We want to add a desktop palletizing robot arm with a claw to the range. The buyers are training labs and small packing benches. They buy through our dealers, who also do the repairs, so a dealer has to be able to change parts with hand tools and a small stock of spares. We expect to sell about 300 a year.

It picks up small boxes of up to 0.5 kg, between 20 and 80 mm wide, and stacks them. Boxes must stay level the whole way, also when the power goes. It should reach 450 mm from its turning axis at bench height, and at that same reach set down a layer that starts 250 mm above the bench. It has to cover at least a half circle, make a quarter turn in about a second, and come back to a spot within 0.5 mm when it approaches from the same side. Some buyers will take the claw off and fit a suction cup.

It bolts to a bench indoors, in the dry. Keep the base within 250 mm square, the body within 450 mm wide, and the whole thing under 10 kg so that one person can carry it. It runs from a 24 V bench supply and may draw 130 W in normal work. It takes commands over RS-485 and must obey the bench's own emergency stop. If the power fails the arm mustn't fall, and an emergency stop mustn't make it drop the box.

**Design reasoning**

**What the boxes and the bench ask for**

The hard cases are full reach with 0.5 kg, a high layer at that reach, and a loss of power with the arm stretched out. I allow 0.25 kg for wrist and claw, 0.3 kg for the forearm, 0.15 kg for rods and 0.8 kg for the upper arm with its hubs. These are estimates.

The height sets the links. The shoulder stands 91 mm ahead of the turning axis and 135.5 mm above the bench, and the claw's middle lies about 40 mm ahead of the wrist. At 450 mm reach the links must therefore span 320 mm horizontally. The jaw tips hang up to 89 mm below the wrist. Two 165 mm links would be almost straight there and lift the tips to only about 130 mm. Two 200 mm links reach about 283 mm, with the forearm 30 degrees above level.

**Keeping the motors off the arm**

A forearm motor at the elbow is the simple layout. With its gearbox it weighs 1.06 kg, which adds 1.06 x 9.81 x 0.2 = 2.1 N m at the shoulder. The arm without it needs 1.2 x 9.81 x 0.2 + 0.8 x 9.81 x 0.1 = 3.1 N m. I put both motors on the shoulder axis instead, facing each other on two 8 mm aluminium cheeks. The left one swings the upper arm. The right one swings a 40 mm crank, and a 200 mm rod carries its motion to a tail on the forearm. The price is width: 2 x (36.5 + 154.5) = 382 mm.

**Level without a wrist motor**

A small servo could hold the wrist, since the tool's moment is only 0.75 x 9.81 x 0.04 = 0.3 N m. But it would go limp without power and the tool would tip, with any box that a suction cup still holds. Two more parallelograms, joined by an 8 mm plate at the elbow, tie the tool to the turret mechanically. Within the axes' ranges, the nearer of the two stays 24 degrees away from lying flat.

**One motor size for three joints**

| Joint | Needed, standing | Available |
|---|---|---|
| Upper arm | 3.1 N m | 7 N m rated, 9.4 peak |
| Forearm | 0.75 x 9.81 x 0.2 + 0.3 x 9.81 x 0.1 = 1.8 N m | the same |
| Turret | acceleration only | the same |

All three are closed-loop NEMA 17 steppers with a 20:1 planetary gearbox. At 400 rpm the joint turns at 120 degrees a second. The arm joints have torque to spare, but the two shoulder motors are identical and the turret's differs only in its housing, which keeps the dealer's stock small. Each spring brake holds 0.4 x 20 = 8 N m, well above the 3.1 N m that the stretched arm needs.

**The turning joint**

A belt would let the turret motor lie lower, but it adds stretch and a tensioner. I stand the motor on the axis, with its shaft keyed into a fixed steel post. The motor's top then lies 228.5 mm above the bench. The overhanging parts tip the turret with about 9 N m. On the bearing's 66 mm roller track that is 2 x 9 / 0.066 = 273 N, against a static rating of 22.3 kN for the bolted 35 x 95 x 15 crossed roller bearing.

**The folded arm loads the drive rod**

With 44 degrees between the links, the rod's lever is 40 x sin 19.5 = 13.4 mm, so peak torque puts 9.4 / 0.0134 = 700 N into it. Folding further raises this quickly. The controller therefore keeps the links between 44 and 175 degrees, and hardened pins in crank and drive arm stop them two degrees later. The rod's eyes and the forearm's root get 6 x 17 x 6 bearings, good for 835 N standing. The levelling joints carry far less and take 6 x 13 x 5.

**The claw**

A standard servo of 1.4 N m in steady use turns one jaw, and toothed ribs turn the other. On a 20 mm box, the worst case, the contact lies 59.5 mm below the pivot, and each jaw presses with 0.7 / 0.0595 = 11.8 N. At a friction of 0.3 the two hold 7.1 N, against the box's 4.9 N. Lifting must therefore stay below about 4 m/s².

Module 2 teeth on a 10 mm pitch radius carry 70 N in a grip and 440 N if one jaw is blocked at stall. The toothed ribs are 2 mm spring steel. The other ribs are 1.5 mm 7075.

**Making 300 a year**

Nothing justifies a die or a mould. Link plates, rods and brackets are laser-cut 6061 with bored seats. Each link is two 3 mm plates on sawn cross bars. Cheeks, anchor, bridge and tool plate are milled. Hubs, post and pins are turned. Covers and carriers are folded 5052. The forearm's cover has four sloping faces on its back, which would take joined seams in sheet, so it is printed in PA12.

**Wiring and stopping**

Board and drivers ride in the turret, so only one 6 mm cable for supply and signals crosses the turning joint. It lies in an open slot in the post, with a loop of slack above. The claw's lead runs outside the arm in six clips.

The bench's emergency stop opens two relays in series, which cut the drivers and let the brakes close. The claw's converter is fed ahead of these relays, so the claw stays powered.

The brakes can stop a downward move harder than the 4 m/s² that friction allows, and the box then slips in the jaws. I allow 20 ms for the brakes to close, in which the loose arm gains 9.81 x 0.02 = 0.2 m/s. At one joint's full speed, 2.1 x 0.2 = 0.42 m/s, the box would slip (0.42 + 0.2)² / (2 x 4) = 0.048 m and could fall out. The controller therefore lowers a box at no more than 0.05 m/s, which leaves a slip of 0.25² / (2 x 4) = 0.008 m. Lowering by 250 mm then takes 5 s.

**Putting it together and taking it apart**

The arm is stacked on its pins from the right plate leftward, then slid onto the left motor's shaft. Bar and right cheek close the unit. The left plate and the drive bar are tightened only then, when both shafts have lined up the shoulder's bearings. This unit stands on the floor by four screws, and a hole in the base lets a driver reach the rear two once the robot is off the bench. Board and drivers stand on the turret's floor and rear panel, so the three joints are wired and tried before the side covers go on. The claw's converter and the stop button sit on those covers and plug in with them; until then a jumper closes the stop loop.

**Check against the brief**

- Payload 0.5 kg: met for standing torque; grip 7.1 N against 4.9 N. The friction is to be tested on real boxes.
- Boxes 20 to 80 mm: met; the jaws open from about 6 to 93 mm.
- Reach 450 mm at bench height: met, about 525 mm.
- Layer at 250 mm: met, 283 mm with the jaws hanging lowest, for boxes that reach no more than 33 mm below the jaw tips.
- Half circle: met, 220 degrees.
- Quarter turn in a second: about 0.85 s by estimate (0.75 s plus 0.1 s of ramps); to be tested.
- Return within 0.5 mm: to be tested. The motor's zero is good to 0.005 degrees, or 0.05 mm at full reach, but the gearboxes have play.
- Level boxes: met by the linkage while the supply is on. Missed if the supply fails: the tool stays level, but the claw lets go of the box. Before release the jaws need a spring that holds the box without power, and a servo strong enough to open them against it. The spring must press each jaw with at least 0.5 x (9.81 + 4) / (2 x 0.3) = 11.5 N, as the closing brakes jolt the box then too; 8.2 N would only carry it at rest. Its force and place, the servo's size and the current for it are still to be worked out, and the model has neither part.
- Base and width: met, 216 mm square and 382 mm. Eight holes in the base take M6 screws into the bench.
- Mass under 10 kg: 7.8 kg by estimate; to be weighed.
- 130 W: met in normal work at about 114 W (0.25 A logic, 3.6 A motors, 0.45 A brakes, 0.45 A claw). A stalled claw briefly takes it above 130 W.
- RS-485 and emergency stop: met, through a six-pin socket.
- Arm stays up without power: met, 8 N m against 3.1.
- Grip through an emergency stop: missed for boxes that reach less than 10 mm above the jaws' lowest serrations, otherwise to be tested. The servo stays powered, and the controller's limit of 0.05 m/s keeps the slip to about 8 mm while a box is lowered, which makes stacking slower. Moves in or out have no such limit: a stop in a fast one also makes the box slide along the jaws, which leaves less friction to carry it, so it can sink further and may fall out. Boxes held that low need more grip, from a stronger servo or lined jaws; moves in or out need that or a speed limit of their own. Force and speed are still to be worked out, then tested before release.
- Suction cup: met for mounting; the tool plate has four M3 threads, and two screws release the claw. Pump and valve aren't part of the arm.
- Dry indoor use: met; the pivots are open apart from the bearings' shields.
- Dealer repair: met with hand tools if pressed bearings and pins are changed together with the piece that holds them. The robot must come off the bench to free the shoulder.
- 300 a year: met without moulds or dies.

Weak spots that I accept: at bench height the arm can't work closer than about 350 mm from its axis. A box turns with the turret, as nothing rotates it at the wrist. Another point stays open: the claw's tooth flanks stand under an estimated 870 MPa in a grip, so the spring steel's hardness must be chosen for that pressure, and they need a wear test. The jaws are bare metal and can mark soft boxes.

design.py (build123d, millimetres) builds the pieces and their assembly, and ends with product, the parts list, where each made piece names the folder of its shop programs. Its other words: bodies: what moves as one, the first standing still; joins: how the copies of a body hold; joints: a tree, each at 0 in the pose drawn; after: joints that move first; loops: pins that close a linkage; couples: gears, screws, belts and cables; cables: drawn only; order: each copy with the way it comes from, and how far; show: about six seconds of the product at work; stands: false if it is held, hung or bolted down; mounted: what a wall, door or bench holds; yearly: how many are made in a year; spec: the ratings, loads, sizes and flows of such a product; drives: what moves each axis; tools: tool points with their payload; unit: two parts of one bought reducer or screw. Part 1 of 3:

FILE: design.py
"""Three-axis desktop palletizing arm with a ribbed claw. The arm reaches along +x; its left side is -y."""

import math

from build123d import *


def polar(radius, angle, about=(0, 0)):
    return (about[0] + radius * math.cos(math.radians(angle)), about[1] + radius * math.sin(math.radians(angle)))


def ring_of(radius, count, first=0):
    return [polar(radius, first + 360 * k / count) for k in range(count)]


# ---- Axes, in (x, z)
SHOULDER = (91, 135.5)
LINK = 200  # upper arm, forearm and all three rods
UPPER_ANGLE, FORE_ANGLE = 48.5, -56  # above level, as the arm stands
CRANK, CRANK_LEAD = 40, 155.5  # crank and forearm tail, and their angle from the forearm
REAR_ARM = polar(39, 140)  # rear levelling rod, from shoulder and elbow
FRONT_ARM = polar(41, 86)  # front levelling rod, from elbow and wrist
ELBOW = polar(LINK, UPPER_ANGLE, SHOULDER)
WRIST = polar(LINK, FORE_ANGLE, ELBOW)
CRANK_ANGLE = FORE_ANGLE + CRANK_LEAD
TAIL = polar(CRANK, CRANK_LEAD)
TURN_RANGE, UPPER_RANGE, FORE_RANGE, JAW_RANGE = (-110, 110), (-5, 80), (-70, 30), (-38, 8)
FOLD_RANGE, OVERRUN = (44, 175), 2  # the angle between the links; the arm's hard stops lie so far past its ranges

# ---- Threads and holes
PITCH = {2: 0.4, 2.5: 0.45, 3: 0.5, 4: 0.7, 5: 0.8, 6: 1}
FINE = 0.5  # M5 fine, on pins and sensors
CLEAR = {2: 2.2, 2.5: 2.7, 3: 3.4, 4: 4.5, 5: 5.5, 6: 6.6}
CAP_BORE, CAP_SINK = 8, 4.4  # counterbore for an M4 cap screw
FLAT_HEAD = 6.72  # countersink for ISO 10642 M3
LEAD = 0.3  # lead-in chamfer
PLAY = 0.02  # taken off a shaft that slides into its bore
TIGHT, SNUG = 0.02, 0.01  # taken off a bore that grips a bought dowel, or a bearing
SLIP = 0.02  # added to a bore that slides onto a bought dowel

# ---- Base
PAN, PAN_H, PAN_T, PAN_R = 177, 24, 2.5, 2
PAN_FLANGES, FLANGE_R = 216, 8
PAN_OPENING = 120
DESK_HOLES = [p for a in (-50, 50) for b in (-99, 99) for p in ((a, b), (b, a))]
PLATE, PLATE_T, PLATE_R = 154, 6, 8
PLATE_SCREWS = [(x, y) for x in (-65, 65) for y in (-65, 65)]
SOCKET_HOLE, SOCKET_Y = 12.2, (0, 30)  # GX12 panel sockets for the supply and for the signals
KEY_HOLE_D = 10  # lets a driver through to the cheeks' rear screws
STOP_RADIUS = 53
STOP_SCREWS, STOP_SLEEVE, STOP_SLEEVE_H, STOP_HEAD_H = [polar(STOP_RADIUS + 1.5, a) for a in (-55.5, 55.5)], 12, 6, 4
STOP_PIN, STOP_PIN_D, STOP_PIN_L, BUFFER = polar(STOP_RADIUS, 180), 6, 24, 10  # its rubber sleeve meets a stop 3 degrees past the range
TURN_SENSOR, TURN_SENSOR_GAP = polar(STOP_RADIUS, 163.5), 0.8  # passes over the solid head of one stop screw only, 2 degrees short of the range's end

# ---- Turret axis: crossed roller bearing 35 x 95 x 15
RING_D, RING_OD, RING_B, RING_TRACK, RING_ROLLER = 35, 95, 15, 66, 6
INNER_BOLTS, OUTER_BOLTS = ring_of(22.5, 8, 22.5), ring_of(41.5, 8)
POST_PILOT, POST_PILOT_L, POST_FLANGE, POST_FLANGE_T = 36, 3, 56, 3
POST_SPIGOT_TOP, POST_NECK, POST_TOP, POST_SET_SCREW = 17, 20, 35, 29
POST_RELIEF, POST_RELIEF_TOP = 14, 12
SUPPLY_D, CABLE_SLOT, CABLE_SLOT_R, CABLE_SLEEVE_L = 6, 7, 13.75, 16  # the slot is open to the rim, so that a finished harness lays in
PLATE_TOP = PAN_H + PLATE_T
RING_Z = PLATE_TOP + POST_FLANGE_T

# ---- Turret frame
FLOOR_Z, FLOOR_T, FLOOR_W, FLOOR_BULGE, FLOOR_BLEND = 46, 10, 85, 52, 8
FLOOR_TOP = FLOOR_Z + FLOOR_T
REAR, FRONT = -58.5, 122
RING_SEAT = RING_Z + RING_B - FLOOR_Z
RING_RELIEF, RING_RELIEF_DEPTH, FLOOR_OPENING, OPENING_CHAMFER = 72, 3, 58, 1.5
BRIDGE_L, BRIDGE_W, BRIDGE_H, BRIDGE_SPAN, BRIDGE_R = 84, 46, 18, 60, 3
BRIDGE_SCREWS = [(x, y) for x in (-37, 37) for y in (-14, 14)]
CHEEK_Y, CHEEK_T = 28.5, 8
CHEEK_REAR, CHEEK_FRONT, CHEEK_TOP, CHEEK_BEVEL = -28, 29.5, 27.5, 14  # from the shoulder axis
CHEEK_FOOT = FLOOR_TOP - SHOULDER[1]
CHEEK_SCREWS, CHEEK_DOWELS, DOWEL_D = (-21, 22.5), (-10, 11.5), 4  # only the left cheek is dowelled to the floor, and the bar places the right one
KEY_HOLE = polar(math.hypot(SHOULDER[0] + CHEEK_SCREWS[0], CHEEK_Y + CHEEK_T / 2), 45)  # under those screws with the turret at 20 and 70 degrees
TIE_W, TIE_H, TIE_LOW = 16, 24, -40.5  # the bar between the cheeks
LAND_W, LAND_H = 9, 2  # stops crank and drive arm above their ranges, before they reach the sensors
TIE_SCREWS, TIE_DOWELS = ([(u, v) for v in (-36, -22)] for u in (-18, -24.5))  # two dowels clock anchor, bar and cheeks to each other
TIE_DOWEL_D = 3
TIE_HOLES, TIE_HOLE_D = [(14, -23), (22, -29)], 3  # (y, height) of two small holes in its front
ARM_SENSOR_U, SENSOR_L, SENSOR_TIP = -24, 30, TIE_LOW + TIE_H + LAND_H - 0.2  # a gap of 1.2 or less at the ranges' upper ends
ANCHOR_T, ANCHOR_EYE = 5, 8
CHEEK_TAP, DOWEL_DEPTH, NOSE_TAP, TIE_TAP, TIE_DOWEL_DEPTH, TIE_HOLE_DEPTH, PANEL_TAP = 12, 8, 8, 10, 6.5, 2, 10

# ---- Geared motors, from the gearbox's face: NEMA 17 frame, pilot 25, 4 x M4 on 35, shaft 10 with a DIN 6885 key
FRAME, FRAME_CORNER, ADAPTER_CORNER, GEARBOX_D = 42.3, 5.3, 3.5, 42
PILOT, PILOT_H, GEARBOX_BOLTS = 25, 2, 17.5
SHAFT, SHAFT_L, KEY, KEY_L, KEY_AT, KEYWAY_FLOOR, KEYWAY_TOP = 10, 35, 3, 16, 19, 3.2, 6.4
FLANGE_END, RING_END, ADAPTER_END, STATOR_END, BRAKE_END, MOTOR_END = -14, -43.5, -57.5, -103.5, -124, -154.5
OUTLET_W, OUTLET_H, OUTLET_L, OUTLET_DROP = 25, 4.4, 29, 5
PLUG_D, PLUG_H, PLUG_AT = 14, 1.5, -133
RATIO = 20

# ---- Pivots: flanged ball bearings, 6 x 13 x 5 in the levelling linkage, 6 x 17 x 6 in the forearm's drive and 15 x 24 x 5 at the shoulder
# Folded to 44 degrees, the drive rod carries 9.4 N m / 13.4 mm = 700 N at peak torque; its bearings and the elbow's bear 835 N standing, the shoulder's 1250
PIN, BEARING_OD, BEARING_B, BEARING_FLANGE, BEARING_LIP = 6, 13, 5, 15, 1.1
DRIVE_OD, DRIVE_B, DRIVE_FLANGE, DRIVE_LIP = 17, 6, 19, 1.2
JOURNAL, HEEL_OD, HEEL_B, HEEL_FLANGE, HEEL_LIP = 15, 24, 5, 26, 1.1
SEAT, DRIVE_SEAT, HEEL_SEAT = BEARING_OD - SNUG, DRIVE_OD - SNUG, HEEL_OD - SNUG
THIN_SHIM_OD, THIN_SHIM, SHIM_OD, THICK_SHIM = 10, 0.5, 8, 1
SHIM_RECESS, SHIM_SINK = 8.1, 0.5  # each levelling rod's bearing stands on a shim that is bonded into a recess
PIN_HEAD, PIN_HEAD_H, PIN_THREAD, PIN_RELIEF, PIN_RELIEF_L = 8, 2, 5, 4.2, 1
SHORT_THREAD, LONG_THREAD, TIE_THREAD = 4.5, 8.8, 5.5
STUD_HEAD, STUD_HEAD_H, STUD_THREAD, PIN_PRESS = 10, 1.6, 3, 0.03  # crank and tail pin are pressed through their plates, and a thin nut clamps the bearing
ELBOW_HEAD, WRIST_HEAD, AXLE_HEAD_H, AXLE_TAP = 11.5, 10, 1.5, 7
ELBOW_DRAW, WRIST_PROUD = 0.3, 0.1  # the elbow's washer clamps a closed stack of inner rings; the wrist's seats on its pin's end
HEX_KEY, HEX_DEPTH, HEX_DRILL, HEX_DRILL_DEPTH = 3, 2, 3.1, 2.5

# ---- The arm's layers across y, from the forearm's plates inward and outward
SIDE_T, ROD_T, CRANK_T, ELBOW_T, BRACKET_T = 3, 6, 5, 8, 6
FORE_Y = 18
FORE_BEARING_Y = FORE_Y - DRIVE_LIP
UPPER_Y = FORE_BEARING_Y + DRIVE_B + THIN_SHIM
DRIVE_GAP, ROD_GAP = DRIVE_LIP + THIN_SHIM, BEARING_LIP + THICK_SHIM - SHIM_SINK
HUB_Y = FORE_Y - 2 * DRIVE_GAP - ROD_T
BRACKET_Y = FORE_Y - 2 * THICK_SHIM - BEARING_LIP - BRACKET_T
ELBOW_Y = BRACKET_Y - 2 * ROD_GAP - ROD_T  # the elbow plate's right face
ANCHOR_Y = ELBOW_Y - ELBOW_T - 2 * ROD_GAP - ROD_T  # the anchor's inner face
LEVEL_BEARING_Y = ELBOW_Y + BEARING_LIP - BEARING_B  # where the elbow plate's two bearings meet
FLANGE_RECESS, FLANGE_SINK = 15.5, 0.3  # lets the left one go in until they do
LEFT_SPACER = FORE_BEARING_Y + LEVEL_BEARING_Y - BEARING_B
RIGHT_SPACER = FORE_BEARING_Y - LEVEL_BEARING_Y - BEARING_B
WRIST_SPACER = 2 * BRACKET_Y + SHIM_SINK - THICK_SHIM - BEARING_B
SPACER_BORE = 6.1

# ---- Shoulder hubs and arms
HUB_D, HUB_BODY, HUB_SHOULDER, HUB_L, HUB_BOLTS, HUB_SET_SCREW = 26, 12.5, 17, 18.5, 9, 6.5
HUB_SEAT = UPPER_Y - HEEL_LIP - HUB_Y
HUB_TAP, ARM_TAP, HUB_DOWEL_D, HUB_DOWEL_DEPTH, ARM_BORE = 8, 7, 3, 6.5, 10.5  # the shaft passes crank and drive arm freely
CRANK_EYE, CRANK_KEY, ARM_KEY = 10, -45, 6  # the keys' angles from crank and upper arm
ARM_FLAG, ARM_HEAD = (*polar(24, 110), 9.5), 11  # the lobe that the home sensor sees
LUG_R, LUG_ROOT, LUG_V = 5, 9, -21  # below their ranges, a lug on crank and drive arm meets the front of the cheek bar
# A dowel in the crank runs between two in the drive arm, and so keeps the drive rod off its dead centres
FOLD_RADIUS, FOLD_ANGLE, FOLD_PIN, FOLD_PIN_L, FOLD_PROUD, FOLD_LOBE = 16, 20, 5, 12, 6.5, 4
FOLD_REACH = OVERRUN + 2 * math.degrees(math.asin(FOLD_PIN / 2 / FOLD_RADIUS))
CRANK_STOP = polar(FOLD_RADIUS, FOLD_ANGLE)
ARM_STOPS = [polar(FOLD_RADIUS, FOLD_ANGLE + CRANK_LEAD - 180 + fold + s * FOLD_REACH) for fold, s in zip(FOLD_RANGE, (-1, 1))]

# ---- Links, in (u, v): along the link from its root, and toward its back
BAR_W, BAR_T, BAR_PITCH, BAR_TAP = 20, 6, 10.5, 8
WINDOW, END_R = 23.5, 30.5
UPPER_LOW, UPPER_HIGH, UPPER_END, UPPER_EAR, HEEL_R, HEEL_SLOPE = -6, 54.5, (199, 10), 200.5, 15, 73
UPPER_WINDOWS, UPPER_WINDOW_L = [(63, 25), (147, 25)], 68.5
UPPER_BARS = [(47, 51), (153, 51), (66, -2.5), (151, -2.5)]  # the first takes the drive arm
UPPER_COVER, UPPER_COVER_TOP, UPPER_COVER_SCREWS = (28, 169.5), 57.5, [(59.5, 50.5), (137, 50.5)]
UPPER_TIES = [(18, 41), (102, 41), (187, 41)]
FORE_LOW, FORE_HIGH, FORE_END, FORE_EAR, WRIST_R, NOSE_SLOPE, TAIL_R = -3.5, 57, (2, 17), 1, 16, 119, 8
FORE_WINDOWS, FORE_WINDOW_L = [(61.5, 27), (141, 27)], 64
FORE_BARS = [(48, 53.5), (158, 53.5), (48, 0), (138.5, 0)]
FORE_COVER, FORE_COVER_TOP, FORE_COVER_SCREWS = (32.5, 173), 60.5, [(63, 51), (143, 51)]
FORE_TIES, TIE_D = [(26, 43), (98.5, 43), (172, 43)], 2.5
TUBE_HOLES, TUBE_HOLE = (46, 160), 5.5  # for the suction tool's air tube
CROWN_H, CROWN_RIDGE, RIDGE_W = 4.5, (73, 136), 0.6  # the hipped back of the forearm's cover
LINK_COVER_T, LINK_COVER_LOW, NOTCH, COVER_CORNER = 1, 47, 7.2, 5
ROD_W, ROD_EYE, ROD_BLEND = 9, 10.5, 8
ELBOW_BOSS, ELBOW_EYE = 11, 10
CLIP_W, CLIP_L, CLIP_T, CLIP_OD, CLIP_MOUTH, SERVO_LEAD_D = 12, 16, 1, 5, 2, 3
UPPER_CLIPS = [(21.5, 62, 0), (101, 56.5, LINK_COVER_T), (174, 44, 0)]  # (u, v, what it sticks on above the plate)
FORE_CLIPS = [(17, 46, 0), (93, 52, LINK_COVER_T), (173.5, 60, LINK_COVER_T)]

# ---- Wrist and claw, from the wrist axis
BRACKET_R, BRACKET_EYE, BRACKET_TOE, BRACKET_SCREWS = 11, 9, 26.5, (14.5, 22.5)
TOOL_T, TOOL_REAR, TOOL_TIP, TOOL_CORNER = 8, 10, 50, 2
TOOL_TOP = TOOL_T - BRACKET_R
CLAW_SCREWS = [(34.5, -9.5), (34.5, 9.5)]
TOOL_HOLES = [(29.5, 0), (44.5, 0), *CLAW_SCREWS]
CLAW_T, CLAW_REAR, CLAW_FRONT, CLAW_LOW = 1.5, 19.5, 61, -31
CLAW_W, CLAW_LEFT, CLAW_NARROW, CLAW_EAR_TOP = 57, 25, 40, -11  # over the servo's ears, the top's left edge, and over the front wall
CLAW_HOLES, CLAW_HOLE = [(40, 0), (53, 0), *[(x, s * y) for x, y in ((41.5, 14), (48, 7)) for s in (-1, 1)]], 2
JAW_Y, JAW_Z = 10, -21.5
GEAR_T = 2
BUSH_D, BUSH_FLANGE, BUSH_LIP, BUSH_L, BUSH_BORE, RIB_BORE = 4.77, 7, 3, 2.2, 3.1, 4.8
RIB_OFF = BUSH_LIP + (BUSH_L - GEAR_T) / 2  # the front ribs float midway between flange and washer
RIB_X = (CLAW_REAR - RIB_OFF - CLAW_T, (CLAW_REAR + CLAW_FRONT - CLAW_T) / 2, CLAW_FRONT + RIB_OFF)
JAW_ROD, SLEEVE_D, SLEEVE_L = 56, 4.2, RIB_X[1] - RIB_X[0] - CLAW_T
RIB_BACK, RIB_BACK_R, RIB_EDGE, RIB_EDGE_R = (-13, -46.5), 52.5, (-10, -46.5), 41.3  # (outward, up) from the pivot
RIB_TIP, RIB_RODS, RIB_EYE, HORN_EYE = (37, -56), [(21, -12.5), (35.2, -45.5)], 7.2, 10.2
RIB_ROOT, RIB_STUB, RIB_END, SERRATIONS, SERRATION, SERRATION_H = 72, 56, -6, 10, 6, 1.3
# Gripping, a tooth stands under 70 N, or 870 MPa on its flank; with one jaw blocked at the servo's stall, under 440 N, or 530 MPa at its root
MODULE, TEETH, TOOTH_TIP, TOOTH_ROOT, BACKLASH = 2, 10, 11.5, 7.9, 0.35  # stub teeth on the front ribs
# Standard-size servo: case 40.4 x 20, ear holes 49.5 x 10, 25-tooth spline; round horn with M3 on a circle of 14
SERVO_L, SERVO_W, SERVO_UP, SERVO_DOWN, SERVO_EARS, SERVO_EAR_T, SPLINE, SPLINE_TOP = 40.4, 20, 10, 25.5, 54.5, 2.5, 5.9, 15.5
SERVO_HOLES, PILLAR_D, PILLAR_L = [(y, z) for y in (-24.75, 24.75) for z in (-5, 5)], 5, 10
SERVO_PLUG, SERVO_PLUG_AT = (3, 4, 8), -12.5
HORN_D, HORN_HUB, HORN_T, HORN_L, HORN_SOCKET, HORN_HOLES = 20, 9, 2.5, 5.1, 3.5, ring_of(7, 2)
SERVO_X = CLAW_REAR + CLAW_T + PILLAR_L + SERVO_EAR_T

# ---- Turret covers
COVER_T, COVER_Y, COVER_LOW, COVER_WAIST, COVER_TOP = 1.5, 84.5, 39, 106.5, 176
NOSE_BEVEL, ROOF_BEVEL, HOOD_FRONT, ROOF_EDGE, ROOF_R, SKIRT_R, HOOD_BLEND = 22, 21, 52, 33, 12, 10, 20
LAP_EDGE, LAP_TOP, LAP_NUTS, CLINCH_HOLE = 69.5, 150, [(76, 60), (76, 135)], {3: 4.2, 4: 5.4}
NOSE_SCREWS = (76, 100)
PANEL_SCREWS = (-30, 30)
PANEL_NOTCH_W, PANEL_NOTCH_H = 40, 2.5  # in the rear panel's lower edge, which passes over the stop screws' heads
BUTTON, BUTTON_HOLE = (20, 47), 16.2  # 16 mm panel switch

UP = (Align.CENTER, Align.CENTER, Align.MIN)
DOWN = (Align.CENTER, Align.CENTER, Align.MAX)
X, Y, Z = Vector(1, 0, 0), Vector(0, 1, 0), Vector(0, 0, 1)

# ---- Electrics in the turret: board and drivers stand on the floor, on two carriers and the rear panel
BOARD_AT, BOARD_T, STANDOFF = (-15, 126), 1.6, 8
BOARD_PILLAR, PILLAR_FLATS, PILLAR_THREAD = 25, 5.5, 6  # four pillars hold the board, and take the left cover's screws
BOARD_BOX, BOARD_HOLE = ((-37, -62), (51, 28)), 3.2  # its parts face the left cover; its x runs to the front
BOARD_HOLES, BOARD_FEET = [(x, y) for x in (-30, 30) for y in (-18, 18)], [(-30, -57), (28, -57)]
PLUGS = {  # the middle of the pins on the board, and the way in which the wires leave
    "supply": (36.5, -46, X), "converter": (36.5, -22, X), "servo": (36.5, -6, X), "brake 2": (44, 5, X), "brake 3": (44, 13, X), "stop": (41, 22, X),
    "home 1": (-21, 21, Y), "power 2": (-11, 13.5, Y), "power 1": (-1, 13.5, Y), "power 3": (9, 13.5, Y), "brake 1": (19, 21, Y),
    "home 2": (8, -55, -Y), "home 3": (-3, -55, -Y), "signal 2": (-16, 0, Z), "signal 1": (-6, 0, Z), "signal 3": (4, 0, Z)}
CARRIER_T, CARRIER_EDGE, CARRIER_R, CARRIER_SCREWS = 2, 32, 3, [(-28, 38), (28, 38)]
BOARD_WALL, BOARD_WALL_SPAN, BOARD_WALL_TOP = COVER_Y - COVER_T - BOARD_PILLAR - BOARD_T - STANDOFF, (-52, 35), 151
DRIVER_WALL, DRIVER_WALL_SPAN, DRIVER_WALL_TOP = 71, (-34, 62), 106
P_CLIP_X, P_CLIP_W, P_CLIP_T, P_CLIP_LEG = 26, 10, 1.2, 8
P_CLIPS = [(SUPPLY_D, 116, -1), (SERVO_LEAD_D, 134, 1)]  # on the board's carrier: (cable, its height, the screw below or above it)
CONVERTER_AT, CONVERTER_PITCH, CONVERTER = (87.5, 72), 47, (20, 38, 18)
DRIVER_W, DRIVER_T, DRIVER_L, DRIVER_CASE, DRIVER_EAR, DRIVER_PITCH, TERMINAL = 45, 21, 86, 70, 3, 78, (8, 18, 7)
TERMINALS = {"power": (-11, 8), "signal": (-11, 17), "motor": (11, 8), "encoder": (11, 17)}
PANEL_DRIVERS, SIDE_DRIVER = [(42.5, 114), (-22.5, 114)], (19, 82.5)  # (y, z), 20 apart on the rear panel, and (x, z) on the carrier
DRIVER_SCREWS = [(y, z + s * DRIVER_PITCH / 2) for y, z in PANEL_DRIVERS for s in (-1, 1)]
SIDE_DRIVER_SCREWS = [(SIDE_DRIVER[0] + s * DRIVER_PITCH / 2, SIDE_DRIVER[1]) for s in (-1, 1)]


# ---- Sketch and feature helpers
def facing(point, way, x=None):
    """A place whose z points along way."""
    return Plane(origin=point, x_dir=x, z_dir=way).location


def on_top(points, z):
    return [Location((*p, z)) for p in points]


def beneath(points, z=0):
    return [facing((*p, z), -Z, X) for p in points]


def belt(*wheels):
    """The face inside a band laid anticlockwise round (x, y, radius); radius 0 is a corner."""
    runs = []
    for (ax, ay, ar), (bx, by, br) in zip(wheels, wheels[1:] + wheels[:1]):
        out = math.degrees(math.atan2(by - ay, bx - ax) - math.acos((ar - br) / math.hypot(bx - ax, by - ay)))
        runs.append((polar(ar, out, (ax, ay)), polar(br, out, (bx, by)), out))
    edges = []
    for (x, y, r), before, after in zip(wheels, runs[-1:] + runs, runs):
        if r:
            edges.append(Edge.make_three_point_arc(before[1], polar(r, before[2] + (after[2] - before[2]) % 360 / 2, (x, y)), after[0]))
        edges.append(Edge.make_line(after[0], after[1]))
    return Face(Wire(edges))


def blend(sketch, radius, *points):
    """Rounds the sketch's corners that lie nearest to the points."""
    fillet([sketch.vertices().sort_by_distance((*p, 0))[0] for p in points], radius)


def folded(points, thickness, radius):
    """The section of a sheet that lies to the left of the line through points, bent with this inner radius."""
    ways = [(Vector(b) - Vector(a)).normalized() for a, b in zip(points, points[1:])]
    sides = []
    for depth in (0, thickness):
        edges, last = [], Vector(points[0]) + Z.cross(ways[0]) * depth
        for corner, a, b in zip(points[1:], ways, ways[1:]):
            left, half = a.cross(b).Z > 0, math.radians(a.get_angle(b)) / 2
            reach = radius + thickness if left else -radius
            centre = Vector(corner) - a * abs(reach) * math.tan(half) + Z.cross(a) * reach
            arc = [centre - Z.cross(way) * (reach - depth) for way in (a, (a + b).normalized(), b)]
            edges += [Edge.make_line(last, arc[0]), Edge.make_three_point_arc(*arc)]
            last = arc[2]
        sides.append([*edges, Edge.make_line(last, Vector(points[-1]) + Z.cross(ways[-1]) * depth)])
    return Face(Wire([*sides[0], *sides[1], Edge.make_line(sides[0][0] @ 0, sides[1][0] @ 0), Edge.make_line(sides[0][-1] @ 1, sides[1][-1] @ 1)]))


def drilled(places, d, depth=None):
    with Locations(*places):
        Hole(d / 2, depth) if depth is None else Cylinder(d / 2, depth, align=DOWN, mode=Mode.SUBTRACT)


def tapped(places, d, depth):
    """A blind thread, with its core hole three pitches deeper."""
    drilled(places, d, depth)
    drilled(places, d - PITCH[d], depth + 3 * PITCH[d])


def lead_in(places, d, size=LEAD):
    with Locations(*places):
        Cone(d / 2, d / 2 + size, size, align=DOWN, mode=Mode.SUBTRACT)


def reamed(points, d, thickness):
    """Through holes with a lead-in on both faces."""
    drilled(on_top(points, thickness), d)
    lead_in(on_top(points, thickness) + beneath(points), d)


def counterbored(places, depth):
    drilled(places, CLEAR[4], depth)
    drilled(places, CAP_BORE, CAP_SINK)


def countersunk(places, depth):
    drilled(places, CLEAR[3], depth)
    lead_in(places, CLEAR[3], (FLAT_HEAD - CLEAR[3]) / 2)


def section(profile):
    """The half section, for a revolve about z, through points (radius, z)."""
    return Plane.XZ * Face(Wire.make_polygon(profile))


def keyway(z, length):
    with Locations((KEYWAY_TOP / 2, 0, z)):
        Box(KEYWAY_TOP, KEY, length, align=UP, mode=Mode.SUBTRACT)


def bar_screws(bars):
    return [(u + s * BAR_PITCH / 2, v) for u, v in bars for s in (-1, 1)]


def hub_bolts(key):
    return ring_of(HUB_BOLTS, 4, key + 45)


def hub_dowels(key):
    """Centre and clock the arm on its hub, and take the torque that the screws' friction leaves."""
    return ring_of(HUB_BOLTS, 2, key + 90)


def hex_socket(z):
    drilled(on_top([(0, 0)], z), HEX_DRILL, HEX_DRILL_DEPTH)
    extrude(Plane.XY.offset(z) * Face(Wire.make_polygon(ring_of(HEX_KEY / math.sqrt(3), 6))), HEX_DEPTH, dir=-Z, mode=Mode.SUBTRACT)


def pin_seat(places):
    """The fine thread for a levelling rod's pin, and the recess for its shim."""
    drilled(places, PIN_THREAD)
    drilled(places, SHIM_RECESS, SHIM_SINK)


# ---- Base
def make_base_pan():
    wall, top = PAN / 2, PAN / 2 - PAN_T - PAN_R
    leg = folded([(top - 1, PAN_H - PAN_T), (wall - PAN_T, PAN_H - PAN_T), (wall - PAN_T, 0), (PAN_FLANGES / 2, 0)], PAN_T, PAN_R)
    skirt = (leg & Rectangle(2 * PAN_FLANGES, 2 * (PAN_H - PAN_T - PAN_R - 0.5))).face()
    with BuildPart() as pan:
        with Locations((0, 0, PAN_H)):
            Box(2 * top, 2 * top, PAN_T, align=DOWN)
        for turn in (0, 90, 180, 270):
            half = wall if turn % 180 == 0 else wall - PAN_T - 0.5  # front and rear walls lap the side walls
            plane = Plane.XZ.rotated((0, 0, turn))
            extrude(plane * leg, top - 0.5, both=True)
            extrude(plane * skirt, half, both=True)
        tips = [e for e in pan.edges().filter_by(Axis.Z) if max(abs(e.center().X), abs(e.center().Y)) > PAN_FLANGES / 2 - 0.1]
        fillet(tips, FLANGE_R)
        drilled(on_top(DESK_HOLES, PAN_T), CLEAR[6])
        drilled(on_top(PLATE_SCREWS, PAN_H), CLEAR[5])
        drilled(on_top([(0, 0)], PAN_H), PAN_OPENING)
        drilled(on_top([KEY_HOLE], PAN_H), KEY_HOLE_D)
        drilled([facing((-wall, y, PAN_H / 2), -X) for y in SOCKET_Y], SOCKET_HOLE, PAN_T)
    return pan.part


def make_base_plate():
    with BuildPart() as plate:
        with BuildSketch():
            RectangleRounded(PLATE, PLATE, PLATE_R)
        extrude(amount=PLATE_T)
        drilled(on_top([(0, 0)], PLATE_T), POST_PILOT)
        lead_in(on_top([(0, 0)], PLATE_T), POST_PILOT)
        drilled(on_top(INNER_BOLTS, PLATE_T), CLEAR[4])
        drilled(on_top([KEY_HOLE], PLATE_T), KEY_HOLE_D)
        drilled(on_top(PLATE_SCREWS, PLATE_T), 5)  # M5
        drilled(on_top(STOP_SCREWS, PLATE_T), 6)  # M6
    return plate.part


def post_profile():
    pilot, flange, spigot, neck = (POST_PILOT - PLAY) / 2, POST_FLANGE / 2, (RING_D - PLAY) / 2, POST_NECK / 2
    return [(pilot - LEAD, -POST_PILOT_L), (pilot, LEAD - POST_PILOT_L), (pilot, 0), (flange, 0), (flange, POST_FLANGE_T), (spigot, POST_FLANGE_T),
            (spigot, POST_SPIGOT_TOP - LEAD), (spigot - LEAD, POST_SPIGOT_TOP), (neck, POST_SPIGOT_TOP), (neck, POST_TOP - LEAD), (neck - LEAD, POST_TOP)]


def make_turret_post():
    with BuildPart() as post:
        revolve(section([(0, -POST_PILOT_L), *post_profile(), (0, POST_TOP)]), Axis.Z)
        drilled(on_top([(0, 0)], POST_TOP), SHAFT)
        lead_in(on_top([(0, 0)], POST_TOP), SHAFT)
        drilled(beneath([(0, 0)], -POST_PILOT_L), POST_RELIEF, POST_PILOT_L + POST_RELIEF_TOP)
        keyway(POST_RELIEF_TOP, POST_TOP)
        drilled(on_top(INNER_BOLTS, POST_FLANGE_T), CLEAR[4])
        with BuildSketch(Plane.XY.offset(-POST_PILOT_L)):  # way for the supply cable
            SlotCenterPoint((0, -POST_FLANGE / 2), (0, -CABLE_SLOT_R), CABLE_SLOT)
        extrude(amount=POST_PILOT_L + POST_SPIGOT_TOP, mode=Mode.SUBTRACT)
        drilled([facing((POST_NECK / 2, 0, POST_SET_SCREW), X)], 3, POST_NECK / 2 - SHAFT / 2)  # M3
    return post.part


# ---- Turret frame
def under_cheeks(places, sides=(-1, 1)):
    return [(SHOULDER[0] + u, s * (CHEEK_Y + CHEEK_T / 2)) for s in sides for u in places]


FLOOR_DOWELS, FOOT_SCREWS = under_cheeks(CHEEK_DOWELS, [-1]), [(x, s * y) for s in (-1, 1) for x, y in CARRIER_SCREWS]


def make_turret_floor():
    waist = math.sqrt(FLOOR_BULGE**2 - (FLOOR_W / 2) ** 2)
    with BuildPart() as floor:
        with BuildSketch() as outline:
            with Locations(((REAR + FRONT) / 2, 0)):
                Rectangle(FRONT - REAR, FLOOR_W)
            Circle(FLOOR_BULGE)
            blend(outline, FLOOR_BLEND, *[(x, y) for x in (-waist, waist) for y in (-FLOOR_W / 2, FLOOR_W / 2)])
        extrude(amount=FLOOR_T)
        centre = beneath([(0, 0)])
        drilled(centre, RING_OD, RING_SEAT)
        lead_in(centre, RING_OD)
        drilled(centre, RING_RELIEF, RING_RELIEF_DEPTH)
        drilled(centre, FLOOR_OPENING)
        lead_in(on_top([(0, 0)], FLOOR_T), FLOOR_OPENING, OPENING_CHAMFER)  # the supply cable sweeps over this edge
        drilled(beneath(OUTER_BOLTS + BRIDGE_SCREWS + FOOT_SCREWS), 4)  # M4
        counterbored(beneath(under_cheeks(CHEEK_SCREWS)), FLOOR_T)
        drilled(beneath(FLOOR_DOWELS), DOWEL_D - TIGHT)
        drilled(beneath([STOP_PIN]), STOP_PIN_D - TIGHT)
        drilled(beneath([TURN_SENSOR]), 5)  # M5 x 0.5
        tapped([facing((REAR, y, FLOOR_T / 2), -X) for y in PANEL_SCREWS], 4, PANEL_TAP)
    return floor.part


def make_motor_bridge():
    with BuildPart() as bridge:
        with BuildSketch():
            RectangleRounded(BRIDGE_L, BRIDGE_W, BRIDGE_R)
        extrude(amount=BRIDGE_H)
        Box(BRIDGE_SPAN, BRIDGE_W, BRIDGE_H - CHEEK_T, align=UP, mode=Mode.SUBTRACT)
        drilled(on_top([(0, 0)], BRIDGE_H), PILOT)
        lead_in(on_top([(0, 0)], BRIDGE_H), PILOT)
        counterbored(beneath(ring_of(GEARBOX_BOLTS, 4, 45), BRIDGE_H - CHEEK_T), CHEEK_T)
        drilled(on_top(BRIDGE_SCREWS, BRIDGE_H), CLEAR[4])
    return bridge.part


def plain_cheek():
    """Its inner face lies on z = 0, the shoulder axis is z."""
    with BuildPart() as cheek:
        with BuildSketch():
            Polygon((CHEEK_REAR, CHEEK_FOOT), (CHEEK_FRONT, CHEEK_FOOT), (CHEEK_FRONT, CHEEK_TOP - CHEEK_BEVEL), (CHEEK_FRONT - CHEEK_BEVEL, CHEEK_TOP),
                    (CHEEK_REAR + CHEEK_BEVEL, CHEEK_TOP), (CHEEK_REAR, CHEEK_TOP - CHEEK_BEVEL), align=None)
        extrude(amount=CHEEK_T)
        reamed([(0, 0)], PILOT, CHEEK_T)
        counterbored(beneath(ring_of(GEARBOX_BOLTS, 4)), CHEEK_T)
        counterbored(on_top(TIE_SCREWS, CHEEK_T), CHEEK_T)
        drilled(beneath(TIE_DOWELS), TIE_DOWEL_D - TIGHT, TIE_DOWEL_DEPTH)
        tapped([facing((u, CHEEK_FOOT, CHEEK_T / 2), -Y) for u in CHEEK_SCREWS], 4, CHEEK_TAP)
        tapped([facing((CHEEK_FRONT, z - SHOULDER[1], CHEEK_T / 2), X) for z in NOSE_SCREWS], 3, NOSE_TAP)
    return cheek.part


def make_left_cheek():
    with BuildPart() as cheek:
        add(plain_cheek())
        drilled([facing((u, CHEEK_FOOT, CHEEK_T / 2), -Y) for u in CHEEK_DOWELS], DOWEL_D + SLIP, DOWEL_DEPTH)
    return cheek.part


def make_right_cheek():
    return mirror(plain_cheek(), Plane.XY)


def make_cheek_bar():
    """From the right cheek at z = 0 to the anchor."""
    length = CHEEK_Y - ANCHOR_Y
    with BuildPart() as bar:
        with Locations((CHEEK_REAR, TIE_LOW, 0)):
            Box(TIE_W, TIE_H, length, align=Align.MIN)
            Box(LAND_W, TIE_H + LAND_H, length, align=Align.MIN)
        tapped(beneath(TIE_SCREWS) + on_top(TIE_SCREWS, length), 4, TIE_TAP)
        drilled(beneath(TIE_DOWELS) + on_top(TIE_DOWELS, length), TIE_DOWEL_D + SLIP, TIE_DOWEL_DEPTH)
        drilled([facing((ARM_SENSOR_U, TIE_LOW, CHEEK_Y + s * (HUB_Y - CRANK_T / 2)), -Y) for s in (-1, 1)], 5)  # M5 x 0.5
        drilled([facing((CHEEK_REAR + TIE_W, v, CHEEK_Y - y), X) for y, v in TIE_HOLES], TIE_HOLE_D, TIE_HOLE_DEPTH)
    return bar.part


def make_anchor():
    """Fixed pivot of the rear levelling rod; its foot is clamped between the left cheek and the cheek bar."""
    foot, top = CHEEK_Y + ANCHOR_Y, TIE_LOW + TIE_H
    with BuildPart() as anchor:
        extrude(belt((CHEEK_REAR, TIE_LOW, 0), (CHEEK_REAR + TIE_W, TIE_LOW, 0), (CHEEK_REAR + TIE_W, top, 0), (*REAR_ARM, ANCHOR_EYE)), foot, dir=Z)
        with Locations((0, top, ANCHOR_T)):
            Box(100, 100, foot, align=(Align.CENTER, Align.MIN, Align.MIN), mode=Mode.SUBTRACT)  # room for the upper arm's plate
        drilled(beneath(TIE_SCREWS), CLEAR[4])
        drilled(beneath(TIE_DOWELS), TIE_DOWEL_D + SLIP)
        pin_seat(beneath([REAR_ARM]))
    return anchor.part


# ---- Shoulder
def hub_profile():
    body, journal = HUB_D / 2, (JOURNAL - PLAY) / 2
    return [(body, 0), (body, HUB_BODY - LEAD), (body - LEAD, HUB_BODY), (HUB_SHOULDER / 2, HUB_BODY), (HUB_SHOULDER / 2, HUB_SEAT), (journal, HUB_SEAT), (journal, HUB_L - LEAD), (journal - LEAD, HUB_L)]


def make_drive_hub():
    with BuildPart() as hub:
        revolve(section([(0, 0), *hub_profile(), (0, HUB_L)]), Axis.Z)
        drilled(on_top([(0, 0)], HUB_L), SHAFT)
        lead_in(on_top([(0, 0)], HUB_L), SHAFT)
        keyway(0, HUB_L)
        tapped(beneath(hub_bolts(0)), 3, HUB_TAP)
        drilled(beneath(hub_dowels(0)), HUB_DOWEL_D - TIGHT, HUB_DOWEL_DEPTH)
        drilled([facing((HUB_D / 2, 0, HUB_SET_SCREW), X)], 4, HUB_D / 2 - SHAFT / 2)  # M4
    return hub.part


def lower_lug(lowest):
    """Of an arm whose range ends at this angle above level."""
    tip = Vector(CHEEK_REAR + TIE_W + LUG_R, LUG_V).rotate(Axis.Z, OVERRUN - lowest)
    return belt((0, 0, LUG_ROOT), (tip.X, tip.Y, LUG_R))


def hub_holes(key, stops):
    drilled(beneath([(0, 0)]), ARM_BORE)
    drilled(beneath(hub_bolts(key)), CLEAR[3])
    drilled(beneath(hub_dowels(key)), HUB_DOWEL_D + SLIP)
    drilled(beneath(stops), FOLD_PIN - TIGHT)
    lead_in(on_top(stops, CRANK_T), FOLD_PIN - TIGHT)


def make_crank():
    with BuildPart() as crank:
        with BuildSketch():
            add([belt((0, 0, HUB_D / 2), (CRANK, 0, CRANK_EYE)), lower_lug(FORE_RANGE[0] + CRANK_LEAD)])
        extrude(amount=CRANK_T)
        hub_holes(CRANK_KEY, [CRANK_STOP])
        drilled(beneath([(CRANK, 0)]), PIN)
        lead_in(on_top([(CRANK, 0)], CRANK_T), PIN)
    return crank.part


def make_drive_arm():
    """Takes the left gearbox's torque to the upper arm's rear cross bar."""
    u, top = UPPER_BARS[0][0], UPPER_BARS[0][1] - BAR_T / 2
    with BuildPart() as arm:
        with BuildSketch():
            add(belt((0, 0, HUB_D / 2), (u + BAR_W / 2, top - ARM_HEAD, 0), (u + BAR_W / 2, top, 0), (u - BAR_W / 2, top, 0), ARM_FLAG))
            add([belt((0, 0, LUG_ROOT), (*ARM_STOPS[1], FOLD_LOBE)), lower_lug(UPPER_RANGE[0])])
        extrude(amount=CRANK_T)
        hub_holes(ARM_KEY, ARM_STOPS)
        tapped([facing((x, top, CRANK_T / 2), Y) for x, _ in bar_screws(UPPER_BARS[:1])], 3, ARM_TAP)
    return arm.part


# ---- Links
def upper_side(ties):
    heel = polar(HEEL_R, HEEL_SLOPE + 90)
    shoulder = (heel[0] + (UPPER_HIGH - heel[1]) / math.tan(math.radians(HEEL_SLOPE)), UPPER_HIGH)
    with BuildPart() as side:
        with BuildSketch() as outline:
            Polygon((0, UPPER_LOW), (UPPER_EAR, UPPER_LOW), (UPPER_EAR, UPPER_HIGH), shoulder, heel, align=None)
            Circle(HEEL_R)
            with Locations(UPPER_END):
                Circle(END_R)
            blend(outline, 10, shoulder)
            blend(outline, 5, (UPPER_EAR, UPPER_HIGH), (UPPER_END[0] - END_R, UPPER_LOW), (HEEL_R, UPPER_LOW))
            blend(outline, 2, (UPPER_EAR, UPPER_END[1] + END_R))
            with Locations(*UPPER_WINDOWS):
                SlotOverall(UPPER_WINDOW_L, WINDOW, mode=Mode.SUBTRACT)
        extrude(amount=SIDE_T)
        reamed([(0, 0)], HEEL_SEAT, SIDE_T)
        reamed([(LINK, 0)], PIN, SIDE_T)
        drilled(beneath(bar_screws(UPPER_BARS)), CLEAR[3])
        drilled(beneath(UPPER_COVER_SCREWS), 3)  # M3
        if ties:
            drilled(beneath(ties), TIE_D)
    return side.part


def make_left_upper_side():
    return upper_side(UPPER_TIES)


def make_right_upper_side():
    return upper_side([])


def fore_side(tail):
    chin = polar(WRIST_R, NOSE_SLOPE - 90, (LINK, 0))
    nose = (chin[0] + (FORE_HIGH - chin[1]) / math.tan(math.radians(NOSE_SLOPE)), FORE_HIGH)
    with BuildPart() as side:
        with BuildSketch() as outline:
            Polygon((FORE_EAR, FORE_LOW), (LINK, FORE_LOW), chin, nose, (FORE_EAR, FORE_HIGH), align=None)
            with Locations((LINK, 0)):
                Circle(WRIST_R)
            if tail:
                add(belt((*FORE_END, END_R), (*TAIL, TAIL_R)))
            else:
                with Locations(FORE_END):
                    Circle(END_R)
            blend(outline, 10, nose, (LINK - WRIST_R, FORE_LOW), (FORE_END[0] + END_R, FORE_LOW))
            blend(outline, 4, (FORE_EAR, FORE_HIGH))
            blend(outline, 2, (FORE_EAR, FORE_END[1] + END_R))
            with Locations(*FORE_WINDOWS):
                SlotOverall(FORE_WINDOW_L, WINDOW, mode=Mode.SUBTRACT)
        extrude(amount=SIDE_T)
        reamed([(0, 0)], DRIVE_SEAT, SIDE_T)
        reamed([(LINK, 0)], PIN, SIDE_T)
        drilled(beneath(bar_screws(FORE_BARS)), CLEAR[3])
        drilled(beneath(FORE_COVER_SCREWS), 3)  # M3
        if tail:
            reamed([TAIL], PIN, SIDE_T)
        else:
            drilled(beneath(FORE_TIES), TIE_D)
    return side.part


def make_left_forearm_side():
    return fore_side(tail=False)


def make_right_forearm_side():
    return fore_side(tail=True)


def cross_bar(half, drive=False):
    ends = bar_screws([(0, 0)])
    with BuildPart() as bar:
        Box(BAR_W, BAR_T, 2 * half)
        tapped(on_top(ends, half) + beneath(ends, -half), 3, BAR_TAP)
        if drive:
            countersunk([facing((x, BAR_T / 2, HUB_Y - CRANK_T / 2), Y) for x, _ in ends], BAR_T)
    return bar.part


def make_upper_bar():
    return cross_bar(UPPER_Y)


def make_drive_bar():
    return cross_bar(UPPER_Y, drive=True)


def make_forearm_bar():
    return cross_bar(FORE_Y)


def link_cover(span, top, inside, bars, screws):
    """A channel that springs over the link's back, notched round the cross bars' screws."""
    half = inside + SIDE_T + LINK_COVER_T
    notches = bar_screws(bars[:2])
    with BuildPart() as cover:
        extrude(Plane.YZ.offset(span[0]) * folded([(LINK_COVER_LOW, -half), (top, -half), (top, half), (LINK_COVER_LOW, half)], LINK_COVER_T, LINK_COVER_T), span[1] - span[0], dir=X)
        with BuildSketch() as flank:
            with Locations((span[0], LINK_COVER_LOW)):
                Rectangle(span[1] - span[0], top - LINK_COVER_LOW + 1, align=Align.MIN)
            with Locations(*[(u, v - NOTCH) for u, v in notches]):
                SlotCenterToCenter(2 * NOTCH, NOTCH, rotation=90, mode=Mode.SUBTRACT)
            blend(flank, 1.4, *[(u + s * NOTCH / 2, LINK_COVER_LOW) for u, _ in notches for s in (-1, 1)])
            blend(flank, COVER_CORNER - 1, *[(u, LINK_COVER_LOW) for u in span])
            with Locations(*screws):
                Circle(3.2 / 2, mode=Mode.SUBTRACT)
        extrude(amount=half + 1, both=True, mode=Mode.INTERSECT)
    return cover.part


def make_upper_cover():
    return link_cover(UPPER_COVER, UPPER_COVER_TOP, UPPER_Y, UPPER_BARS, UPPER_COVER_SCREWS)


def crown(inset):
    """Four flat faces that rise from the back of the forearm's cover to a ridge."""
    (start, end), half, foot = FORE_COVER, FORE_Y + SIDE_T - LINK_COVER_T, FORE_COVER_TOP - inset
    levels = [((start + inset, end - inset), half - inset, foot), (CROWN_RIDGE, RIDGE_W / 2, foot + CROWN_H)]
    return [Face(Wire.make_polygon([(a, v, -w), (b, v, -w), (b, v, w), (a, v, w)])) for (a, b), w, v in levels]


def make_forearm_cover():
    with BuildPart() as cover:
        add(link_cover(FORE_COVER, FORE_COVER_TOP, FORE_Y, FORE_BARS, FORE_COVER_SCREWS))
        loft(crown(0), ruled=True)
        loft(crown(LINK_COVER_T), ruled=True, mode=Mode.SUBTRACT)
        drilled([facing((u, FORE_COVER_TOP + CROWN_H, 0), Y) for u in TUBE_HOLES], TUBE_HOLE, CROWN_H + LINK_COVER_T)
    return cover.part


def link_rod(seat):
    eyes = [(0, 0), (LINK, 0)]
    with BuildPart() as rod:
        with BuildSketch() as outline:
            with Locations((LINK / 2, 0)):
                Rectangle(LINK, ROD_W)
            with Locations(*eyes):
                Circle(ROD_EYE)
            blend(outline, ROD_BLEND, *[(u, v) for u in (ROD_EYE, LINK - ROD_EYE) for v in (-ROD_W / 2, ROD_W / 2)])
        extrude(amount=ROD_T)
        reamed(eyes, seat, ROD_T)
    return rod.part


def make_rod():
    return link_rod(SEAT)


def make_drive_rod():
    return link_rod(DRIVE_SEAT)


def make_elbow_plate():
    with BuildPart() as plate:
        with BuildSketch() as outline:
            add([belt((0, 0, ELBOW_BOSS), (*end, ELBOW_EYE)) for end in (FRONT_ARM, REAR_ARM)])
            blend(outline, 4, [(a + b) / 3 for a, b in zip(FRONT_ARM, REAR_ARM)])
        extrude(amount=ELBOW_T)
        drilled(beneath([(0, 0)]), SEAT)
        drilled(on_top([(0, 0)], ELBOW_T), FLANGE_RECESS, FLANGE_SINK)
        lead_in(on_top([(0, 0)], ELBOW_T - FLANGE_SINK) + beneath([(0, 0)]), SEAT)
        pin_seat(beneath([FRONT_ARM]) + on_top([REAR_ARM], ELBOW_T))
    return plate.part


# ---- Pins: the head's underside lies on z = 0, the shank points to -z
def threaded_end(grip, thread):
    """From the tip to the shank, which stops a relief short of the grip."""
    shank, crest, end, shoulder = (PIN - PLAY) / 2, PIN_THREAD / 2, -grip - thread, PIN_RELIEF_L - grip
    return [(crest - 0.4, end), (crest, end + 0.4), (crest, -grip), (PIN_RELIEF / 2, -grip), (PIN_RELIEF / 2, shoulder), (shank - LEAD, shoulder), (shank, shoulder + LEAD)]


def pin_head(d, height, land=0):
    """From the shank to the top of the head; land: the length under the head that is pressed into a plate."""
    shank, tight = (PIN - PLAY) / 2, (PIN + PIN_PRESS) / 2
    return [*([(shank, -land), (tight, LEAD - land), (tight, 0)] if land else [(shank, 0)]), (d / 2, 0), (d / 2, height)]


def screwed_pin_profile(grip, thread):
    return [*threaded_end(grip, thread), *pin_head(PIN_HEAD, PIN_HEAD_H)]


def stud_profile(grip, plate):
    return [*threaded_end(grip, STUD_THREAD), *pin_head(STUD_HEAD, STUD_HEAD_H, plate)]


def axle_profile(head, length, land=0):
    shank = (PIN - PLAY) / 2
    return [(shank - LEAD, -length), (shank, LEAD - length), *pin_head(head, AXLE_HEAD_H, land)]

def turned_pin(profile, socket=True, tapped_end=False):
    tip, top = profile[0][1], profile[-1][1]
    with BuildPart() as pin:
        revolve(section([(0, tip), *profile, (0, top)]), Axis.Z)
        if socket:
            hex_socket(top)
        if tapped_end:
            tapped(beneath([(0, 0)], tip), 3, AXLE_TAP)
    return pin.part


ROD_GRIP, TIE_GRIP = BEARING_B + THICK_SHIM, SHIM_SINK + 2 * BRACKET_Y + BRACKET_T
CRANK_GRIP, TAIL_GRIP = (plate + THIN_SHIM + DRIVE_B for plate in (CRANK_T, SIDE_T))
ELBOW_PIN_L, WRIST_PIN_L = 2 * (UPPER_Y + SIDE_T) - ELBOW_DRAW, 2 * (FORE_Y + SIDE_T) + WRIST_PROUD


def make_short_rod_pin():
    return turned_pin(screwed_pin_profile(ROD_GRIP, SHORT_THREAD))


def make_long_rod_pin():
    return turned_pin(screwed_pin_profile(ROD_GRIP, LONG_THREAD))


def make_tie_pin():
    return turned_pin(screwed_pin_profile(TIE_GRIP, TIE_THREAD))


def make_crank_pin():
    return turned_pin(stud_profile(CRANK_GRIP, CRANK_T), socket=False)


def make_tail_pin():
    return turned_pin(stud_profile(TAIL_GRIP, SIDE_T), socket=False)


def make_elbow_pin():
    return turned_pin(axle_profile(ELBOW_HEAD, ELBOW_PIN_L), tapped_end=True)


def make_wrist_pin():
    return turned_pin(axle_profile(WRIST_HEAD, WRIST_PIN_L, SIDE_T), tapped_end=True)


def tube(outside, bore, length):
    with BuildPart() as piece:
        Cylinder(outside / 2, length, align=UP)
        Hole(bore / 2)
    return piece.part


def make_left_spacer():
    return tube(SHIM_OD, SPACER_BORE, LEFT_SPACER)


def make_right_spacer():
    return tube(SHIM_OD, SPACER_BORE, RIGHT_SPACER)


def make_wrist_spacer():
    return tube(SHIM_OD, SPACER_BORE, WRIST_SPACER)


# ---- Wrist
def wrist_bracket(right):
    with BuildPart() as bracket:
        with BuildSketch() as outline:
            add(belt((0, 0, BRACKET_R), (*FRONT_ARM, BRACKET_EYE)))
            with Locations((0, -BRACKET_R)):
                Rectangle(BRACKET_TOE, TOOL_T, align=Align.MIN)
            blend(outline, 2, (BRACKET_R, TOOL_TOP))
        extrude(amount=BRACKET_T)
        reamed([(0, 0)], SEAT, BRACKET_T)
        screws = [(x, TOOL_TOP - TOOL_T / 2) for x in BRACKET_SCREWS]
        countersunk(beneath(screws) if right else on_top(screws, BRACKET_T), BRACKET_T)
        if right:
            pin_seat(on_top([FRONT_ARM], BRACKET_T))
        else:
            drilled(beneath([FRONT_ARM]), PIN)
    return bracket.part


def make_left_bracket():
    return wrist_bracket(right=False)


def make_right_bracket():
    return wrist_bracket(right=True)


def make_tool_plate():
    step = BRACKET_TOE + TOOL_CORNER
    with BuildPart() as plate:
        with BuildSketch() as outline:
            with Locations((TOOL_REAR, 0)):
                Rectangle(TOOL_TIP - TOOL_REAR, 2 * BRACKET_Y, align=(Align.MIN, Align.CENTER))
            with Locations((step, 0)):
                Rectangle(TOOL_TIP - step, 2 * (BRACKET_Y + BRACKET_T), align=(Align.MIN, Align.CENTER))
            blend(outline, TOOL_CORNER, (step, BRACKET_Y), (step, -BRACKET_Y))
        extrude(amount=TOOL_T)
        drilled(beneath(TOOL_HOLES), 3)  # M3
        drilled([facing((x, BRACKET_Y, TOOL_T / 2), Y) for x in BRACKET_SCREWS], 3)  # M3
    return plate.part


# ---- Claw
def make_claw_frame():
    top = TOOL_TOP + CLAW_T
    with BuildPart() as frame:
        extrude(Plane.XZ * folded([(CLAW_FRONT, CLAW_LOW), (CLAW_FRONT, top), (CLAW_REAR, top), (CLAW_REAR, CLAW_LOW)], CLAW_T, CLAW_T), CLAW_W / 2, both=True)
        with Locations(*[(CLAW_REAR, y, CLAW_EAR_TOP) for y in (CLAW_NARROW / 2, -CLAW_LEFT - CLAW_W)]):  # the top is narrower than the rear wall
            Box(CLAW_FRONT, CLAW_W, -CLAW_LOW, align=Align.MIN, mode=Mode.SUBTRACT)
        with Locations(*[(CLAW_FRONT, s * (CLAW_NARROW + CLAW_W) / 2, top) for s in (-1, 1)]):  # the front wall on both sides
            Box(6 * CLAW_T, CLAW_W, -CLAW_LOW, align=DOWN, mode=Mode.SUBTRACT)
        fillet(frame.edges().filter_by(Axis.X).group_by(Axis.Z)[0], 2)
        with Locations((CLAW_REAR, 0, -BRACKET_R - 0.3)):  # window for the tool plate
            Box(3 * CLAW_T, 2 * (BRACKET_Y + BRACKET_T + 0.3), 2 * TOOL_T, align=(Align.MIN, Align.CENTER, Align.MIN), mode=Mode.SUBTRACT)
        drilled(on_top(CLAW_SCREWS, top), CLEAR[3])
        drilled(on_top(CLAW_HOLES, top), CLAW_HOLE)
        drilled([facing((CLAW_REAR, y, JAW_Z + z), -X) for y, z in SERVO_HOLES], CLEAR[3], CLAW_T)
        with BuildSketch(Plane.YZ.offset(CLAW_REAR)):  # the servo's output slides up into this notch
            SlotCenterPoint((JAW_Y, CLAW_LOW), (JAW_Y, JAW_Z), HORN_HUB + 0.6)
        extrude(amount=CLAW_T, mode=Mode.SUBTRACT)
        drilled([facing((CLAW_REAR, -JAW_Y, JAW_Z), -X), *(facing((CLAW_FRONT, s * JAW_Y, JAW_Z), X) for s in (-1, 1))], 3, CLAW_T)  # clinch studs
    return frame.part


def rib_blade(start, *root):
    """A curved blade from the angle start down to the tip, serrated inside; root: the corners that close it at the top."""
    teeth = [polar(RIB_EDGE_R - SERRATION_H * (k % 2), RIB_END + k * SERRATION / 2, RIB_EDGE) for k in range(2 * SERRATIONS + 1)]
    back = [polar(RIB_BACK_R, a, RIB_BACK) for a in (RIB_END, (RIB_END + start) / 2, start)]
    inside = Wire.make_polygon([back[2], *root, *teeth[::-1], RIB_TIP, back[0]], close=False)
    return Face(Wire([Edge.make_three_point_arc(*back), *inside.edges()]))


def tooth(angle):
    """One 20 degree involute tooth about the pivot, each flank an arc and a radial foot."""
    base = MODULE * TEETH / 2 * math.cos(math.radians(20))
    involute = lambda r: math.tan(math.acos(base / r)) - math.acos(base / r)
    half = lambda r: math.degrees((math.pi * MODULE - BACKLASH) / (2 * MODULE * TEETH) + involute(MODULE * TEETH / 2) - involute(r))
    a, b = ([polar(r, angle + s * half(r)) for r in (base, (base + TOOTH_TIP) / 2, TOOTH_TIP)] for s in (-1, 1))
    return Face(Wire([Edge.make_line((0, 0), a[0]), Edge.make_three_point_arc(*a), Edge.make_line(a[2], b[2]), Edge.make_three_point_arc(*b[::-1]), Edge.make_line(b[0], (0, 0))]))


def pivot_rib(eye, thickness=CLAW_T, first_tooth=None):
    with BuildPart() as rib:
        with BuildSketch():
            add(rib_blade(RIB_ROOT, (0, 0), polar(RIB_EYE - 1, -80)))
            Circle(eye)
            if first_tooth is not None:
                add([tooth(first_tooth + k * 360 / TEETH) for k in range(4)])
        extrude(amount=thickness)
        drilled(beneath([(0, 0)]), RIB_BORE)
        drilled(beneath(RIB_RODS), CLEAR[2.5])
    return rib.part


def make_rear_rib():
    return pivot_rib(RIB_EYE)


def make_horn_rib():
    with BuildPart() as rib:
        add(pivot_rib(HORN_EYE))
        drilled(beneath([(0, 0)]), CLEAR[6])  # for the head of the spline's screw
        drilled(beneath(HORN_HOLES), CLEAR[3])
    return rib.part


def make_left_gear_rib():
    return pivot_rib(TOOTH_ROOT, GEAR_T, 180 - 540 / TEETH)


def make_right_gear_rib():
    return pivot_rib(TOOTH_ROOT, GEAR_T, 180 - 360 / TEETH)


def make_middle_rib():
    with BuildPart() as rib:
        extrude(rib_blade(RIB_STUB), CLAW_T, dir=Z)
        drilled(beneath(RIB_RODS), CLEAR[2.5])
    return rib.part


def make_claw_sleeve():
    return tube(SLEEVE_D, CLEAR[2.5], SLEEVE_L)


def bush_profile():
    return [(BUSH_FLANGE / 2, 0), (BUSH_FLANGE / 2, BUSH_LIP), (BUSH_D / 2, BUSH_LIP), (BUSH_D / 2, BUSH_LIP + BUSH_L - 0.1), (BUSH_D / 2 - 0.1, BUSH_LIP + BUSH_L)]


def make_pivot_bush():
    with BuildPart() as bush:
        revolve(section([(BUSH_BORE / 2, 0), *bush_profile(), (BUSH_BORE / 2, BUSH_LIP + BUSH_L)]), Axis.Z)
    return bush.part


# ---- Turret covers, in the product's own coordinates
def plain_cover():
    """The right cover before its fittings' holes: side wall, bevelled nose, hood and a lap for the rear panel."""
    bend, eave = 2 * COVER_T, COVER_TOP - ROOF_BEVEL
    lap, nose, hood = REAR + bend + 1, FRONT - NOSE_BEVEL - bend, eave - bend
    with BuildPart() as cover:
        with BuildSketch(Plane.XZ.offset(-COVER_Y)) as wall:
            Polygon((lap, COVER_LOW), (nose, COVER_LOW), (nose, COVER_WAIST), (HOOD_FRONT, COVER_WAIST), (HOOD_FRONT, hood), (lap, hood), align=None)
            blend(wall, HOOD_BLEND, (HOOD_FRONT, COVER_WAIST))
        extrude(amount=COVER_T)
        plan = Plane.XY.offset(COVER_LOW)
        extrude(plan * folded([(FRONT, CHEEK_Y), (FRONT, COVER_Y - NOSE_BEVEL), (FRONT - NOSE_BEVEL, COVER_Y), (nose, COVER_Y)], COVER_T, COVER_T), COVER_WAIST - COVER_LOW, dir=Z)
        extrude(plan * folded([(lap, COVER_Y), (REAR, COVER_Y), (REAR, LAP_EDGE)], COVER_T, COVER_T), LAP_TOP - COVER_LOW, dir=Z)
        extrude(Plane.YZ.offset(REAR) * folded([(COVER_Y, hood), (COVER_Y, eave), (COVER_Y - ROOF_BEVEL, COVER_TOP), (ROOF_EDGE, COVER_TOP)], COVER_T, COVER_T), HOOD_FRONT - REAR, dir=X)
        fillet(cover.edges().filter_by(Axis.Z).sort_by_distance((HOOD_FRONT, ROOF_EDGE, COVER_TOP))[0], ROOF_R)
        with Locations((FRONT, 0, FLOOR_TOP + 0.3)):  # the floor shows through the nose
            Box(4 * COVER_T, FLOOR_W + 0.6, FLOOR_TOP, align=DOWN, mode=Mode.SUBTRACT)
        fillet(cover.edges().filter_by(Axis.X).sort_by_distance((FRONT, FLOOR_W / 2, COVER_LOW))[0], SKIRT_R)
        drilled([facing((FRONT, CHEEK_Y + CHEEK_T / 2, z), X) for z in NOSE_SCREWS], CLEAR[3], COVER_T)
        drilled([facing((REAR, y, z), -X) for y, z in LAP_NUTS], CLINCH_HOLE[3], COVER_T)
    return cover.part


def make_right_cover():
    with BuildPart() as cover:
        add(plain_cover())
        drilled(on_top([BUTTON], COVER_TOP), BUTTON_HOLE, COVER_T)
    return cover.part


BOARD_SCREWS, BOARD_STANDOFFS = ([(BOARD_AT[0] + x, BOARD_AT[1] + y) for x, y in holes] for holes in (BOARD_HOLES, BOARD_HOLES + BOARD_FEET))
CONVERTER_SCREWS = [(CONVERTER_AT[0], CONVERTER_AT[1] + s * CONVERTER_PITCH / 2) for s in (-1, 1)]
